Subject: Ready-made capillary line for our liquid chromatographs

Hello,

We build and service UHPLC instruments. We need a high-pressure connecting capillary with a finger-tightened fitting at each end, to join injector to column and column to detector. We expect to use 10,000 lines a year.

Users change columns weekly, and many are new to it. Loose joints leak and overtightened ones spoil ports. A first-time user must get a tight joint without tools or judgement, with no more than 250 N mm on the fitting. It must stand the same torque when undone, and 100 connections at each end.

The line is 100 mm from tip to tip, ±1 mm. Both ports are stainless steel, 10-32 UNF, threaded 5 mm deep, with a 40° cone that leads to a 1.65 mm pilot with a flat floor. That floor lies 2 to 3.3 mm past the cone and 10.3 to 11.6 mm below the port's face. The column slides in its clip to meet the line, but the ports can be 1 mm out of line, and may be pushed sideways with 5 N at most. Neighbouring fittings leave a 12 mm circle round each port's axis. The line hangs from one port while the other is connected, so keep it under 8 g.

Between the port floors it may hold 1.5 µl, joints included, and lose 5 bar at 1 ml/min of water at 20 °C. Our pumps reach 1,150 bar and our ovens run from 10 to 80 °C. Water, methanol, acetonitrile and isopropanol flow through it, and it is wiped with ethanol. Lines of several bores share a drawer, so this one must be recognised at a glance.

We know you as a maker of small turned and moulded parts. Your moulds open in a straight line, without slides, and assembly is by hand at the bench.

Regards

# The design

## What the joint has to do

Three numbers govern the line: 1.5 µl of held volume, 1,150 bar, and 250 N mm from an untrained hand. I rate the line at 1,310 bar (131 MPa) and 5 to 90 °C, to keep a margin over the pump and the oven.

The port floor varies in depth by 1.3 mm. A seal that sits at a fixed depth leaves a pocket in the deeper ports, so the tip has to seal on the floor itself.

## Choices, sized at the limits

| Choice | Option | Result | Verdict |
|---|---|---|---|
| Bore | 0.10 mm | 0.80 µl, 6.8 bar | Too much pressure loss |
| | 0.125 mm | 1.24 µl, 2.8 bar | Chosen |
| | 0.17 mm | 2.3 µl, 0.8 bar | Too much volume |
| Tube | 1/16 inch throughout | 15 N sideways for 1 mm | Over 5 N |
| | 1/32 inch, with a sleeve at each tip | 1 N | Chosen |
| Seal | Ferrule swaged on the tube | Pocket up to 1.3 × π/4 × 1.65² = 2.8 µl | Over the whole allowance |
| | Polymer face on the port's floor | 0.01 µl at each end | Chosen |
| Torque | Plain knob | Two fingers pass 250 N mm with 23 N each | No limit |
| | Friction clutch set to 195 N mm | 117 to 293 N mm as friction goes from 0.12 to 0.3 | Too loose or too tight |
| | Spring arms that click over lugs | About 185 to 215 N mm (estimate) | Chosen |

The pressure loss is 128µLQ/(πd⁴). The side force is 12EIδ/L³ over the 36 mm of tube between the fittings.

## One thrust, two seals

A PEEK cap sits on each end of the capillary. Its 0.2 mm web lies between the port's floor and the capillary's end, so one thrust closes both wetted joints. The steel sleeve cups the cap's head and keeps the web from spreading.

The thrust is F = (T − 20)/(p/2π + µr/cos 30°), with 20 N mm lost at the sleeve's collar and r = 2.16 mm.

- Usual, with T = 195 and µ = 0.2: 175/0.625 = 280 N.
- Lowest, with T = 185 and µ = 0.25: 220 N.
- Highest, with T = 215 and µ = 0.15: 390 N.

The seal's face is 1.3 mm across, so 131 MPa lifts it with 174 N. Over the head's full 1.5 mm the lift would be 231 N, more than the lowest thrust.

The capillary's ends are turned down to spigots of 0.6 mm. This leaves room for the cap's 0.2 mm skirt and 0.3 mm of steel round it, inside a sleeve of 1.57 mm that enters the 1.65 mm pilot. The sleeve's weakest section is its crimp ring, 1.45 mm over a bore of 0.79 mm: 390/1.16 = 336 MPa. That calls for cold-drawn bar.

The screw turns against the sleeve's collar, and the seal must not turn with it. Bare steel on silver, at a friction of 0.2, would drag with 280 × 0.2 × 0.85 = 48 N mm. The seal holds with only about 280 × 0.3 × 0.44 = 37 N mm. A PTFE dry film on the collar brings the drag down to about 20 N mm.

## Reaching the floor of every port

The tip stands 6.5 mm out of the screw. In the port with the longest pilot, the screw's nose still stops 0.9 mm short of the cone, so the seal always lands first. Between 2.6 and 4.3 full turns of thread engage, and the full thread ends 0.5 mm outside the deepest port.

## The click

The screw's shank carries a spring rotor, hidden in the knob. Two arms on the rotor each have a tooth that overlaps the knob's four lugs by 0.4 mm. Clockwise, 55° ramps meet and drive the screw. At the set torque the arms bend inward and the knob slips, with a click every quarter turn. The arms trail, so the drive itself helps to curl them in, and friction counts for less than in a clutch. Anticlockwise, square faces meet and undo the fitting.

The arms are free at one end. For the same span, thickness and lift, an arm held at both ends strains 12tδ/L² against 1.5tδ/L², eight times as much.

The knob is 10.8 mm across, so the click takes 195/10.8 = 18 N at each of two fingers. It turns on the shank in front and on the rotor's pads at the rear, each with 0.1 mm of play. Two steel knobs would bring the line to nearly 11 g; in PEEK they weigh 0.6 g each.

## Pieces and how they are made

| Piece | No. | Material | Process | What it asks of the shape |
|---|---|---|---|---|
| Capillary | 1 | Stainless steel 316 | Hard-drawn tube; ends turned and ground, electropolished | Square ends, broken edges |
| Label sleeve | 1 | LDPE | Shrink tube, printed, cut and shrunk on | One section |
| Tip seal | 2 | PEEK | Injection moulding | Straight skirt; gate off the sealing face |
| Thrust sleeve | 2 | Stainless steel 316 | Turning, then swaging | Drilled from both ends |
| Hollow screw | 2 | Stainless steel 303 | Turning, milling the thread's start, knurling, silver plating | Thread and counterbore in one set-up |
| Knob | 2 | PEEK | Injection moulding | Ribs and lugs along the draw |
| Spring rotor | 2 | PEEK | Injection moulding | Slots and teeth along the draw |

At 20,000 fittings a year moulds are worth making, and the rotor's curved slots would be slow to cut. PEEK stands the solvents and the oven. Silver keeps the stainless thread from galling in a stainless port. The thread's thin first turn is milled off down to the root, and the full turns behind it stay. The tube and the shrink tube are bought as stock.

The label reads "AFTER HEAT: PUMP OFF" and, below it, "CLICK BOTH ENDS AGAIN", in white ink that stands ethanol. In capitals 1.2 mm high the longer line takes about 21 of the label's 25.4 mm. The pair is printed twice round, so that it shows from any side: four lines at 1.7 mm take 6.8 of the 6.9 mm.

## Order of assembly

1. Finish the capillary, slide the label to the middle and shrink it.
2. Slide a knob over each screw's shank and press a rotor onto the knurl behind it. Lead-ins carry the teeth past the lugs. Measure the click torque.
3. Slide both fittings onto the capillary, threads outward.
4. Put a seal in each sleeve and push the pair onto the capillary until its end presses on the web. Then swage the sleeve.

The fitting is now captive. It slides back 5.2 mm until the rotor meets the label.

## Check against the brief

- **10,000 a year:** the processes suit it; output is to be tested in a first batch.
- **No tools or judgement:** no tools are needed, but judgement is missed in two cases: a crossed thread clicks too, so the user must also see the screw go in, and a line that has been hot must be clicked again. The screw's thread starts blunt, without the thin first turn that catches crossed, and the label tells the user to click again after heat, with the pump off. Both help, but the user must still look and remember, and neither the blunt start nor the print is in the model yet. So this need stays open: the screw needs a nose that centres it before the thread catches, and the tip a spring that keeps up the thrust after heat. Otherwise the buyer must accept the look and the second click, which is still to be asked. Before release, first-time users must try both.
- **Tightening within 250 N mm:** to be tested; 185 to 215 is an estimate, and the mould is tuned on first mouldings.
- **Undoing at 250 N mm:** to be tested. The knurl should hold about 470 N mm, but a hand's full force on a seized thread would bend the arms for good. The torque at which they give must be worked out first, and the arms reshaped if it is under 250 N mm.
- **100 connections:** to be tested. The arms strain by about 2%, which is high for PEEK; if the click fades, they need a longer span. The collar's dry film must last as long, or the seal will turn with the screw.
- **Length:** met, 100.0 mm nominal.
- **Ports:** met at both depths.
- **Side force:** met, 1 N.
- **12 mm circle:** met, 10.8 mm.
- **8 g:** met, about 5 g.
- **Volume and pressure loss:** met, 1.24 µl and 2.8 bar. Any bore from 0.11 to 0.135 mm keeps within 1.5 µl and 5 bar, so the tube must be bought to that.
- **1,150 bar:** to be tested; the lift is 153 N against at least 220 N of thrust.
- **10 to 80 °C:** to be tested. PEEK relaxes when hot and the reserve shrinks, so a line that has been hot is clicked again. The thrust left at 80 °C must be measured against the 153 N lift.
- **Solvents:** met for those named. Strong acids, chlorinated solvents and THF attack the seal.
- **Recognition:** met by the red label.
- **Moulds without slides, bench assembly:** met.

There is also a trade-off. The knob turns back up to 70.5° before the square faces meet, which a user will feel as slack.

design.py (build123d, millimetres) builds the pieces and their assembly, and ends with product, the parts list, where each made piece names the folder of its shop programs. Its other words: bodies: what moves as one, the first standing still; joins: how the copies of a body hold; joints: a tree, each at 0 in the pose drawn; holds_by: the pair that keeps a setting, or hand, or load; stops: copies that meet at the end of a range; followers: pushed along until they touch; order: each copy with the way it comes from, and how far; show: about six seconds of the product at work; stands: false if it is held, hung or bolted down; set: formed after fitting; limbs: a latch, tab or flap that bends as part of its piece; yearly: how many are made in a year; spec: the ratings, loads, sizes and flows of such a product.

FILE: design.py
"""UHPLC stainless capillary with a face-sealing, torque-limiting finger-tight fitting at each end."""

from math import asin, cos, degrees, radians, sin, tan

from build123d import *


# Every piece lies along z, with its origin in the face that is nearest to the port.
LENGTH = 100  # tip to tip; longer lines differ only in the capillary's cut length
RATED_BAR = 1310
DRAFT = 0.5
SLOPE = tan(radians(DRAFT))

# Capillary: hard-drawn 1/32 inch tube, with a spigot turned on each end
TUBE_D = 0.794
TUBE_BORE = 0.125
SPIGOT_D, SPIGOT_L, SPIGOT_EDGE = 0.6, 1.3, 0.05

LABEL_D, LABEL_L = 2.2, 25.4
LABEL_BORE = TUBE_D - 0.005  # grips the capillary

# Tip seal: a cap on the spigot, whose face lands on the floor of a 10-32 coned port. The screw's thrust
# squeezes its thin web between that floor and the spigot's end, so one force shuts both wetted joints.
# The head round the web, cupped by the sleeve, keeps it from spreading; skirt and sleeve stay dry.
SEAL_D, SEAL_FACE_D, SEAL_HEAD = 1.5, 1.3, 0.3
WEB, SEAL_BORE = 0.2, 0.25  # the bore closes to 0.2 at the click
SEAL_L, SKIRT_D = 1.4, 1
CUP = tan(radians(30)) / 2  # depth of the head's coned back for each millimetre across
SQUEEZE = 0.01  # as crimped, of the spigot into the web and of the sleeve into the skirt

# Sleeve: fits the 1.65 pilot of a 10-32 port for 1/16 inch tube
SLEEVE_D = 1.57
CRIMP_AT, CRIMP_W, CRIMP_DEPTH = 1.7, 0.4, 0.06
POCKET_D, POCKET_L = SKIRT_D - 2 * SQUEEZE, CRIMP_AT - CRIMP_W / 2
BEAD_D, BEAD_TO = 0.91, 0.7  # the swaged mouth sinks into the skirt and locks the seal in
SLEEVE_L, SLEEVE_BORE, COLLAR_D, COLLAR_L = 8.5, 0.85, 2.4, 1.5
STEM_L = SLEEVE_L - COLLAR_L
GRIP_D = TUBE_D - 0.003  # swaged to a set force, under which the hard tube stays elastic and keeps its bore

# Hollow screw: 10-32 UNF-2A, for a 10-32 coned port; silvered, so that the click gives about 280 N of thrust
THREAD_D, PITCH = 4.83, 0.794
TIP_OUT = 6.5
NECK_D, THREAD_FROM, THREAD_TO, SHOULDER = 3.4, 1, 6.3, 7.3
SCREW_L, SHANK_D, SHANK_FILLET, SCREW_BORE = 15.6, 2.9, 0.2, 1.2
KNURL_D, KNURL_L, KNURL_PITCH = 2.5, 4.6, 0.5  # DIN 82 RAA, rolled to full form: sharp crests that rise to 2.75
SOCKET_D, SOCKET_L = COLLAR_D + 0.1, SEAL_HEAD + SLEEVE_L - TIP_OUT  # takes the collar
EDGE = 0.15
LEAD_IN = (THREAD_D - NECK_D) / 2

# Knob
KNOB_D, KNOB_L, KNOB_EDGE = 10.8, 18.3, 0.5
NOSE_D, WAIST_D, STEP_D, FLARE_D = 3.8, 6.5, 7.1, 9.6
WAIST_FROM, WAIST_TO, RIBS_FROM = 3.5, 6.2, 9.4
RIBS, RIB_DEPTH, RIB_LAND, RIB_FILLET = 32, 0.35, 0.25, 0.2
PLAY = 0.1  # on the diameter: its nose runs on the shank, its rear end on the rotor's pads
END_PLAY, HUB_PLAY = 0.1, 0.2  # at the screw's shoulder and at the rotor's hub
SEAT_D, SEAT_FROM, SEAT_TO, SEAT_FILLET = 4.5, 3.6, 6.5, 0.3  # clears the rotor's hub
CHAMBER_R, CHAMBER_FROM = 4.35, 10.6

# Torque limiter: lugs in the knob ride over a tooth on each of the rotor's two spring arms. The arms trail, so
# the drive's own pull curls them out of mesh and the ramps' friction counts for little
CLICK_TORQUE = 195  # N mm; 185 to 215 at a friction of 0.12 to 0.3
LUGS, LUG_R, LUG_TO = 4, 3.85, 16.8
RAMP, LAND, CREST_R, OVERLAP = 55, 0.5, 0.1, 0.4
TOOTH_R, TOOTH_AT, TOOTH_LEAD = LUG_R + OVERLAP, -40, 1.4
ARMS, ARM_R, ARM_L, SLOT_W, SLOT_L = 2, 3.75, 8.5, 1, 9.2
ARM_SPAN, ARM_TIP, ARM_MIDDLE, ARM_ROOT = 88, 0.65, 1.15, 1.4  # degrees from the tooth, and three thicknesses
ROTOR_L, HUB_D, GUIDE_BORE = 14.4, 4.2, 1
HUB_BORE = KNURL_D - 0.01  # pressed on; the knurl's crests sink into it and carry the torque
SPOKE_TO, GUSSET_SPAN, GUSSET_FROM = 158, 54, 3  # each gusset starts clear of its slot's end
PAD_L, PAD_SPAN = 1, 20  # the gate lies between two pads, clear of the knob
ARM_FROM, ARM_PIVOT = ROTOR_L - ARM_L, (1.9, 2.4)
LUG_PHASE = TOOTH_AT + 4.5  # the ramps rest together
BACKLASH = 70.5  # degrees that the knob turns back before the square faces meet

# Places, from the tip
TUBE_AT = WEB - SQUEEZE
KNOB_AT = TIP_OUT + SHOULDER + END_PLAY
ROTOR_AT = KNOB_AT + SEAT_FROM + HUB_PLAY
HUB_DEPTH = TIP_OUT + SCREW_L - ROTOR_AT
TUBE_L = LENGTH - 2 * TUBE_AT
SLIDE = (LENGTH - LABEL_L) / 2 - ROTOR_AT - ROTOR_L
ON_FLOOR = (Align.CENTER, Align.CENTER, Align.MIN)


def half_section(*points):
    """A half section through the axis, from (diameter, z) corners."""
    with BuildSketch(Plane.XZ) as section:
        Polygon(*[(d / 2, z) for d, z in points], align=None)
    return section.sketch


def polar(r, angle):
    return r * cos(radians(angle)), r * sin(radians(angle))


def cam_tooth(crest, foot, land):
    """A ratchet tooth on the x axis: a ramp, a rounded crest and a square face. A lug points in, a tooth out."""
    side = 1 if crest > foot else -1
    run = abs(crest - foot) / tan(radians(RAMP))
    with BuildSketch(mode=Mode.PRIVATE) as tooth:
        corners = [(foot, -side * land), (crest, -side * land), (crest, 0), (foot, side * run)]
        Polygon(*corners, align=None)
        fillet(tooth.vertices().sort_by_distance((crest, 0))[0], CREST_R)
    return tooth.sketch


def arm_slot():
    """The slot that frees an arm whose tooth lies on the x axis: round from its root, and out past its tip."""
    root, middle, tip = (ARM_R - SLOPE * ARM_L - SLOT_W / 2 - wall for wall in (ARM_ROOT, ARM_MIDDLE, ARM_TIP))
    past_tip = -LAND - SLOT_W / 2
    corner = polar(tip, degrees(asin(past_tip / tip)))
    with BuildSketch(mode=Mode.PRIVATE) as slot:
        with BuildLine():
            ThreePointArc(polar(root, ARM_SPAN), polar(middle, ARM_SPAN / 2), corner)
            Line(corner, (CHAMBER_R, past_tip))
            offset(amount=SLOT_W / 2)
        make_face()
    return slot.sketch


def make_slots():
    with BuildPart(mode=Mode.PRIVATE) as slots:
        with BuildSketch(Plane.XY.offset(ROTOR_L - SLOT_L)):
            with PolarLocations(0, ARMS, start_angle=TOOTH_AT):
                add(arm_slot())
        extrude(amount=SLOT_L, taper=-DRAFT)
        fillet(slots.edges().group_by(Axis.Z)[0], SLOT_W / 4)
    return slots.part


SPIGOT = [(SPIGOT_D - 2 * SPIGOT_EDGE, 0), (SPIGOT_D, SPIGOT_EDGE), (SPIGOT_D, SPIGOT_L),
          (TUBE_D, SPIGOT_L + (TUBE_D - SPIGOT_D) / 2)]


def make_capillary():
    with BuildPart() as tube:
        revolve(half_section((0, 0), *SPIGOT, *[(d, TUBE_L - z) for d, z in reversed(SPIGOT)], (0, TUBE_L)), Axis.Z)
        Hole(TUBE_BORE / 2)
    return tube.part


def make_label():
    with BuildPart() as label:
        Cylinder(LABEL_D / 2, LABEL_L, align=ON_FLOOR)
        Hole(LABEL_BORE / 2)
    return label.part


def make_seal():
    """As moulded: the skirt is straight, and the crimp presses into it."""
    with BuildPart() as seal:
        revolve(half_section(
            (SEAL_BORE, 0), (SEAL_FACE_D, 0), (SEAL_D, (SEAL_D - SEAL_FACE_D) / 2), (SEAL_D, SEAL_HEAD),
            (SKIRT_D, SEAL_HEAD + CUP * (SEAL_D - SKIRT_D)), (SKIRT_D, SEAL_L), (SPIGOT_D, SEAL_L),
            (SPIGOT_D, WEB + SPIGOT_EDGE), (SPIGOT_D - 2 * SPIGOT_EDGE, WEB), (SEAL_BORE, WEB)), Axis.Z)
        chamfer(seal.faces().sort_by(Axis.Z)[-1].edges(), SPIGOT_EDGE)
    return seal.part


def make_sleeve():
    """As crimped: mouth and pocket closed onto the seal's skirt, ring and stem onto the capillary."""
    with BuildPart() as sleeve:
        revolve(half_section(
            (SEAL_D, 0), (SLEEVE_D, 0), (SLEEVE_D, STEM_L), (COLLAR_D, STEM_L), (COLLAR_D, SLEEVE_L),
            (SLEEVE_BORE + 2 * EDGE, SLEEVE_L), (SLEEVE_BORE, SLEEVE_L - 2 * EDGE * CUP), (SLEEVE_BORE, STEM_L),
            (GRIP_D, STEM_L), (GRIP_D, POCKET_L), (POCKET_D, POCKET_L), (POCKET_D, BEAD_TO), (BEAD_D, BEAD_TO),
            (BEAD_D, CUP * (SEAL_D - BEAD_D))), Axis.Z)
        chamfer(sleeve.edges().filter_by(GeomType.CIRCLE).group_by(Edge.radius)[-1], EDGE)
        with BuildSketch(Plane.XZ):
            with Locations((SLEEVE_D / 2, CRIMP_AT)):
                Trapezoid(CRIMP_W, CRIMP_DEPTH, 45, rotation=90, align=(Align.CENTER, Align.MIN))
        revolve(axis=Axis.Z, mode=Mode.SUBTRACT)
    return sleeve.part


def make_screw():
    with BuildPart() as screw:
        revolve(half_section(
            (0, 0), (NECK_D - 2 * EDGE, 0), (NECK_D, EDGE), (NECK_D, THREAD_FROM),
            (THREAD_D, THREAD_FROM + LEAD_IN), (THREAD_D, THREAD_TO - LEAD_IN), (NECK_D, THREAD_TO),
            (NECK_D, SHOULDER), (SHANK_D, SHOULDER), (SHANK_D, SCREW_L - KNURL_L - EDGE), (KNURL_D, SCREW_L - KNURL_L),
            (KNURL_D, SCREW_L - 2 * EDGE), (KNURL_D - 2 * EDGE, SCREW_L), (0, SCREW_L)), Axis.Z)
        fillet(screw.edges().filter_by_position(Axis.Z, SHOULDER, SHOULDER).sort_by(Edge.radius)[0], SHANK_FILLET)
        with Locations(-Plane.XY):
            CounterBoreHole(SCREW_BORE / 2, SOCKET_D / 2, SOCKET_L)
    return screw.part


def make_knob():
    chamber_l = KNOB_L - CHAMBER_FROM
    seat_l = SEAT_TO - SEAT_FROM
    with BuildPart() as knob:
        # Ribbed grip, with its rear edge broken
        with BuildSketch(Plane.XY.offset(KNOB_L)) as ribs:
            with BuildLine():
                pitch, half_land = 360 / RIBS, degrees(RIB_LAND / KNOB_D)
                rib = [(KNOB_D / 2, -half_land), (KNOB_D / 2, half_land), (KNOB_D / 2 - RIB_DEPTH, pitch / 2)]
                Polyline(*[polar(r, a + k * pitch) for k in range(RIBS) for r, a in rib], close=True)
            make_face()
            fillet(ribs.vertices().sort_by_distance((0, 0))[:RIBS], RIB_FILLET)
        extrude(amount=RIBS_FROM - KNOB_L, taper=DRAFT)
        revolve(half_section((KNOB_D - 2 * KNOB_EDGE, KNOB_L), (KNOB_D + 2 * KNOB_EDGE, KNOB_L),
                             (KNOB_D + 2 * KNOB_EDGE, KNOB_L - 2 * KNOB_EDGE)), Axis.Z, mode=Mode.SUBTRACT)
        # Nose, waist, step and flare
        revolve(half_section(
            (0, 0), (NOSE_D, 0), (WAIST_D - 2 * SLOPE * (WAIST_TO - WAIST_FROM), WAIST_FROM), (WAIST_D, WAIST_TO),
            (STEP_D, WAIST_TO), (FLARE_D, RIBS_FROM), (0, RIBS_FROM)), Axis.Z)
        # Bearings and chamber
        with BuildSketch(Plane.XZ) as bore:
            journal_r = (SHANK_D + PLAY) / 2
            Polygon((0, 0), (journal_r + END_PLAY, 0), (journal_r, END_PLAY), (journal_r + SLOPE * SEAT_FROM, SEAT_FROM),
                    (SEAT_D / 2 - SLOPE * seat_l, SEAT_FROM), (SEAT_D / 2, SEAT_TO),
                    (CHAMBER_R - SLOPE * chamber_l, CHAMBER_FROM), (CHAMBER_R, KNOB_L - EDGE), (CHAMBER_R + EDGE, KNOB_L),
                    (0, KNOB_L), align=None)
            fillet(bore.vertices().sort_by_distance((SEAT_D / 2, SEAT_FROM))[0], SEAT_FILLET)
        revolve(axis=Axis.Z, mode=Mode.SUBTRACT)
        # Lugs: a ramp leads clockwise and a square face leads anticlockwise
        with BuildSketch(Plane.XY.offset(LUG_TO)):
            with PolarLocations(0, LUGS, start_angle=LUG_PHASE):
                add(cam_tooth(LUG_R - SLOPE * (KNOB_L - LUG_TO), CHAMBER_R + PLAY, LAND))
        extrude(amount=RIBS_FROM - LUG_TO, taper=-DRAFT)
    return knob.part


def make_rotor():
    """A slotted drum whose two spring arms set the click torque."""
    front_r = TOOTH_R - TOOTH_LEAD * tan(radians(30))
    with BuildPart() as rotor:
        # Hub and drum, bored for the screw and the capillary
        revolve(half_section(
            (HUB_BORE, EDGE), (HUB_BORE + 2 * EDGE, 0), (HUB_D - 2 * SLOPE * ARM_FROM, 0), (HUB_D, ARM_FROM),
            (2 * (ARM_R - SLOPE * ARM_L), ARM_FROM), (2 * ARM_R, ROTOR_L),
            (GUIDE_BORE + 2 * SLOPE * (ROTOR_L - HUB_DEPTH), ROTOR_L), (GUIDE_BORE, HUB_DEPTH), (HUB_BORE, HUB_DEPTH)), Axis.Z)
        # Teeth, with a lead-in that slides them past the lugs as the rotor goes in
        with BuildSketch(Plane.XY.offset(ARM_FROM)):
            with PolarLocations(0, ARMS, start_angle=TOOTH_AT):
                add(cam_tooth(TOOTH_R - SLOPE * ARM_L, ARM_R - ARM_TIP / 2, LAND + PLAY))
        extrude(amount=ARM_L, taper=-DRAFT)
        revolve(half_section((2 * front_r, ARM_FROM), (2 * TOOTH_R, ARM_FROM + TOOTH_LEAD), (KNOB_D, ARM_FROM + TOOTH_LEAD),
                             (KNOB_D, ARM_FROM)), Axis.Z, mode=Mode.SUBTRACT)
        # Between the arms: in front a gusset to the hub, at the rear two pads on which the knob runs
        inner_d, pad_d = HUB_D - 2 * EDGE, 2 * CHAMBER_R - PLAY
        gusset = half_section((inner_d, GUSSET_FROM), (2 * front_r, ARM_FROM), (inner_d, ARM_FROM))
        pad = half_section((inner_d, ROTOR_L - PAD_L), (pad_d, ROTOR_L - PAD_L), (pad_d, ROTOR_L), (inner_d, ROTOR_L))
        for k in range(ARMS):
            for section, start, span in ((gusset, SPOKE_TO - GUSSET_SPAN, GUSSET_SPAN),
                                         (pad, ARM_SPAN, PAD_SPAN), (pad, SPOKE_TO - PAD_SPAN, PAD_SPAN)):
                revolve(Rot(0, 0, TOOTH_AT + start + k * 360 / ARMS) * section, Axis.Z, span)
        add(make_slots(), mode=Mode.SUBTRACT)
    return rotor.part


AXIS_Z = KNOB_D / 2
ENDS = [Location((-LENGTH / 2, 0, AXIS_Z), (0, 90, 0)), Location((LENGTH / 2, 0, AXIS_Z), (0, -90, 0))]

if __name__ == "__main__":
    seal, sleeve, screw, knob, rotor = make_seal(), make_sleeve(), make_screw(), make_knob(), make_rotor()
    assembly = Compound(children=[
        ENDS[0] * Pos(0, 0, TUBE_AT) * make_capillary(),  # Capillary-1
        ENDS[0] * Pos(0, 0, (LENGTH - LABEL_L) / 2) * make_label(),  # Label sleeve-1
        *[end * seal for end in ENDS],  # Tip seal
        *[end * Pos(0, 0, SEAL_HEAD) * sleeve for end in ENDS],  # Thrust sleeve
        *[end * Pos(0, 0, TIP_OUT) * screw for end in ENDS],  # Hollow screw
        *[end * Pos(0, 0, KNOB_AT) * knob for end in ENDS],  # Knob
        *[end * Pos(0, 0, ROTOR_AT) * rotor for end in ENDS],  # Spring rotor
    ])

SIDES = [("left", 1, ENDS[0]), ("right", 2, ENDS[1])]
IN_PORT = ["thread friction", "seal on the port's floor"]


def spot(end, x, z):
    return list((end * Pos(x, 0, z)).position)


def outward(end):
    return [round(c) for c in -end.z_axis.direction]


def inward(end):
    return [-c for c in outward(end)]


def arm(side, n, end, k):
    """A spring arm curls inward about its root."""
    turn = Rot(0, 0, k * 360 / ARMS)
    (x, y), tip_y = ARM_PIVOT, TOOTH_R * sin(radians(TOOTH_AT)) - LAND
    corners = [(turn * Pos(p)).position for p in ((x, tip_y, ARM_FROM), (CHAMBER_R, y, KNOB_L))]
    return {"name": f"{side} arm {k + 1}", "of": f"Spring rotor-{n}", "range": [0, 8.5],
            "box": [list(map(min, *corners)), list(map(max, *corners))],
            "at": list((end * turn * Pos(x, y, ROTOR_AT + ARM_FROM + ARM_L / 2)).position), "axis": outward(end)}


def act(name, n, end, by, curve, **move):
    """A move made by the knob's ribs, in mm and N or in degrees and N mm; without a joint, in a 10-32 port."""
    return {"act": name, "grip": f"Knob-{n}", "at": spot(end, KNOB_D / 2, KNOB_AT + (RIBS_FROM + KNOB_L) / 2),
            "from": curve[0][0], "to": curve[-1][0], "by": by, "curve": curve, "source": "worked",
            **(move or {"mate": "10-32 port"})}


def connecting(side, n, end):
    return [
        act(f"slide {side} fitting up to its tip", n, end, [[f"Spring rotor-{n}", "Capillary-1"]],
            [[-SLIDE, 0.02], [0, 0.02]], joint=f"{side} fitting.slide", hold="Capillary-1"),
        act(f"push {side} tip into the port", n, end, ["sleeve in the port's pilot"], [[0, 0], [4, 0.2], [7, 0.5]]),
        act("fitting nut", n, end, IN_PORT, [[0, 5], [1410, 10], [1440, CLICK_TORQUE]]),
        act(f"turn {side} knob until it clicks", n, end, [f"{side} arm {k + 1}" for k in range(ARMS)],
            [[0, 0], [11, CLICK_TORQUE], [13, 60], [19, 60], [20, 1], [360 / LUGS, 1]],
            joint=f"{side} click", hold=f"Hollow screw-{n}")]


def disconnecting(side, n, end):
    """The fitting only pushes on the tip, so the line is drawn out by its label."""
    return [
        act(f"unscrew {side} fitting", n, end, IN_PORT,
            [[0, 1], [BACKLASH, 1], [BACKLASH + 5, 120], [BACKLASH + 20, 10], [BACKLASH + 1440, 5]]),
        act(f"pull {side} tip out of the port", n, end, ["sleeve in the port's pilot"], [[0, 0.5], [3, 0.2], [7, 0]])
        | {"grip": "Label sleeve-1", "at": spot(end, LABEL_D / 2, LENGTH / 2)}]


product = {
    "name": "UHPLC stainless capillary with torque-limiting fittings",
    "yearly": 10000,
    "stands": False,  # it hangs between the two ports that it is screwed into
    "pieces": {
        "Capillary": {"folder": "capillary", "material": "stainless steel 316", "finish": "stainless steel"},
        "Label sleeve": {"folder": "label_sleeve", "material": "LDPE", "finish": "#e01e26 plastic", "set": True},
        "Tip seal": {"folder": "tip_seal", "material": "PEEK", "finish": "#4a4642 plastic"},
        # The hidden collar carries a PTFE dry film, which the one finish leaves out
        "Thrust sleeve": {"folder": "thrust_sleeve", "material": "stainless steel 316", "finish": "stainless steel", "set": True},
        "Hollow screw": {"folder": "hollow_screw", "material": "stainless steel 303", "finish": "silver",
                         "threads": [{"male": True, "d": THREAD_D, "pitch": PITCH, "from": [0, 0, THREAD_FROM], "to": [0, 0, THREAD_TO]}]},
        "Knob": {"folder": "knob", "material": "PEEK", "finish": "black plastic"},
        "Spring rotor": {"folder": "spring_rotor", "material": "PEEK", "finish": "black plastic"},
    },
    "bodies": {"line": ["Capillary-1"],
               **{f"{side} screw": [f"Hollow screw-{n}", f"Spring rotor-{n}"] for side, n, end in SIDES},
               **{f"{side} knob": [f"Knob-{n}"] for side, n, end in SIDES}},
    "joins": [["Label sleeve-1", "Capillary-1", "crimp"],  # heat-shrunk all round
              *[join for side, n, end in SIDES for join in (
                  [f"Thrust sleeve-{n}", "Capillary-1", "crimp"],
                  [f"Thrust sleeve-{n}", f"Tip seal-{n}", "crimp"],
                  [f"Spring rotor-{n}", f"Hollow screw-{n}", "press"])]],
    "joints": [joint for side, n, end in SIDES for joint in (
        # Loose on the line; in a port its thread ties turn to slide, and thread friction holds it
        {"name": f"{side} fitting", "type": "turn-slide", "on": "line", "moves": f"{side} screw",
         "at": spot(end, 0, ROTOR_AT + HUB_DEPTH), "axis": outward(end), "range": [-SLIDE, 0], "holds_by": "hand"},
        # A ratchet: turned back, it locks on both arms' square faces; tightened, it clicks on for ever (here one turn)
        {"name": f"{side} click", "type": "hinge", "on": f"{side} screw", "moves": f"{side} knob", "range": [-BACKLASH, 360],
         "at": spot(end, 0, ROTOR_AT), "axis": outward(end), "holds_by": [f"{side} arm 1", f"Knob-{n}"]})],
    "stops": [stop for side, n, end in SIDES for stop in (
        {"joint": f"{side} fitting.slide", "at": 0, "between": [f"Hollow screw-{n}", f"Thrust sleeve-{n}"]},
        {"joint": f"{side} fitting.slide", "at": -SLIDE, "between": [f"Spring rotor-{n}", "Label sleeve-1"]})],
    "limbs": [arm(side, n, end, k) for side, n, end in SIDES for k in range(ARMS)],
    "followers": [{"joint": f"{side} arm {k + 1}", "between": [f"{side} arm {k + 1}", f"Knob-{n}"], "toward": -1}
                  for side, n, end in SIDES for k in range(ARMS)],
    # Each sleeve is crimped only once the capillary is pressed home in its seal
    "order": [{"put": ["Capillary-1"]},
              {"put": ["Label sleeve-1"], "from": [1, 0, 0], "travel": LENGTH},
              *[step for side, n, end in SIDES for step in (
                  {"group": f"{side} fitting", "steps": [
                      {"put": [f"Hollow screw-{n}"]},
                      {"put": [f"Knob-{n}"], "from": inward(end), "travel": KNOB_L},
                      {"put": [f"Spring rotor-{n}"], "from": inward(end), "travel": KNOB_L}]},
                  {"put": [f"@{side} fitting"], "from": outward(end), "travel": KNOB_AT + KNOB_L},
                  {"group": f"{side} tip", "steps": [
                      {"put": [f"Tip seal-{n}"]},
                      {"put": [f"Thrust sleeve-{n}"], "from": inward(end), "travel": 2 * SEAL_L}]},
                  {"put": [f"@{side} tip"], "from": outward(end), "travel": SLEEVE_L + SEAL_L})]],
    "show": [{"move": {"left fitting.slide": -4 * PITCH, "right fitting.slide": -4 * PITCH}, "seconds": 0.8},
             {"move": {"left fitting.slide": 0, "left fitting.turn": 1440}, "seconds": 1.6},
             {"move": {"left click": 180}, "seconds": 1},
             {"move": {"right fitting.slide": 0, "right fitting.turn": 1440}, "seconds": 1.6},
             {"move": {"right click": 180}, "seconds": 1}],
    "spec": {
        "size": [LENGTH, KNOB_D, KNOB_D], "grams": 5, "bar": RATED_BAR, "range_c": [5, 90],
        "mates": [[f"Hollow screw-{n}", "10-32 fitting"] for side, n, end in SIDES],
        "wetted": ["Capillary-1", "Tip seal-1", "Tip seal-2"],
        "meets": ["water", "methanol", "acetonitrile", "isopropanol", "ethanol"],
        "flows": [{"of": "water", "bar": RATED_BAR, "bore": TUBE_BORE,
                   "in": spot(ENDS[0], 0, WEB / 2), "out": spot(ENDS[1], 0, WEB / 2)}],
        "loads": [{"in": "Capillary-1", "bar": RATED_BAR},
                  *[{"joint": f"{side} click", "newton_metres": CLICK_TORQUE / 1000} for side, n, end in SIDES]],
        "acts": [*connecting(*SIDES[0]), *connecting(*SIDES[1]), *disconnecting(*SIDES[0]), *disconnecting(*SIDES[1])],
    },
}
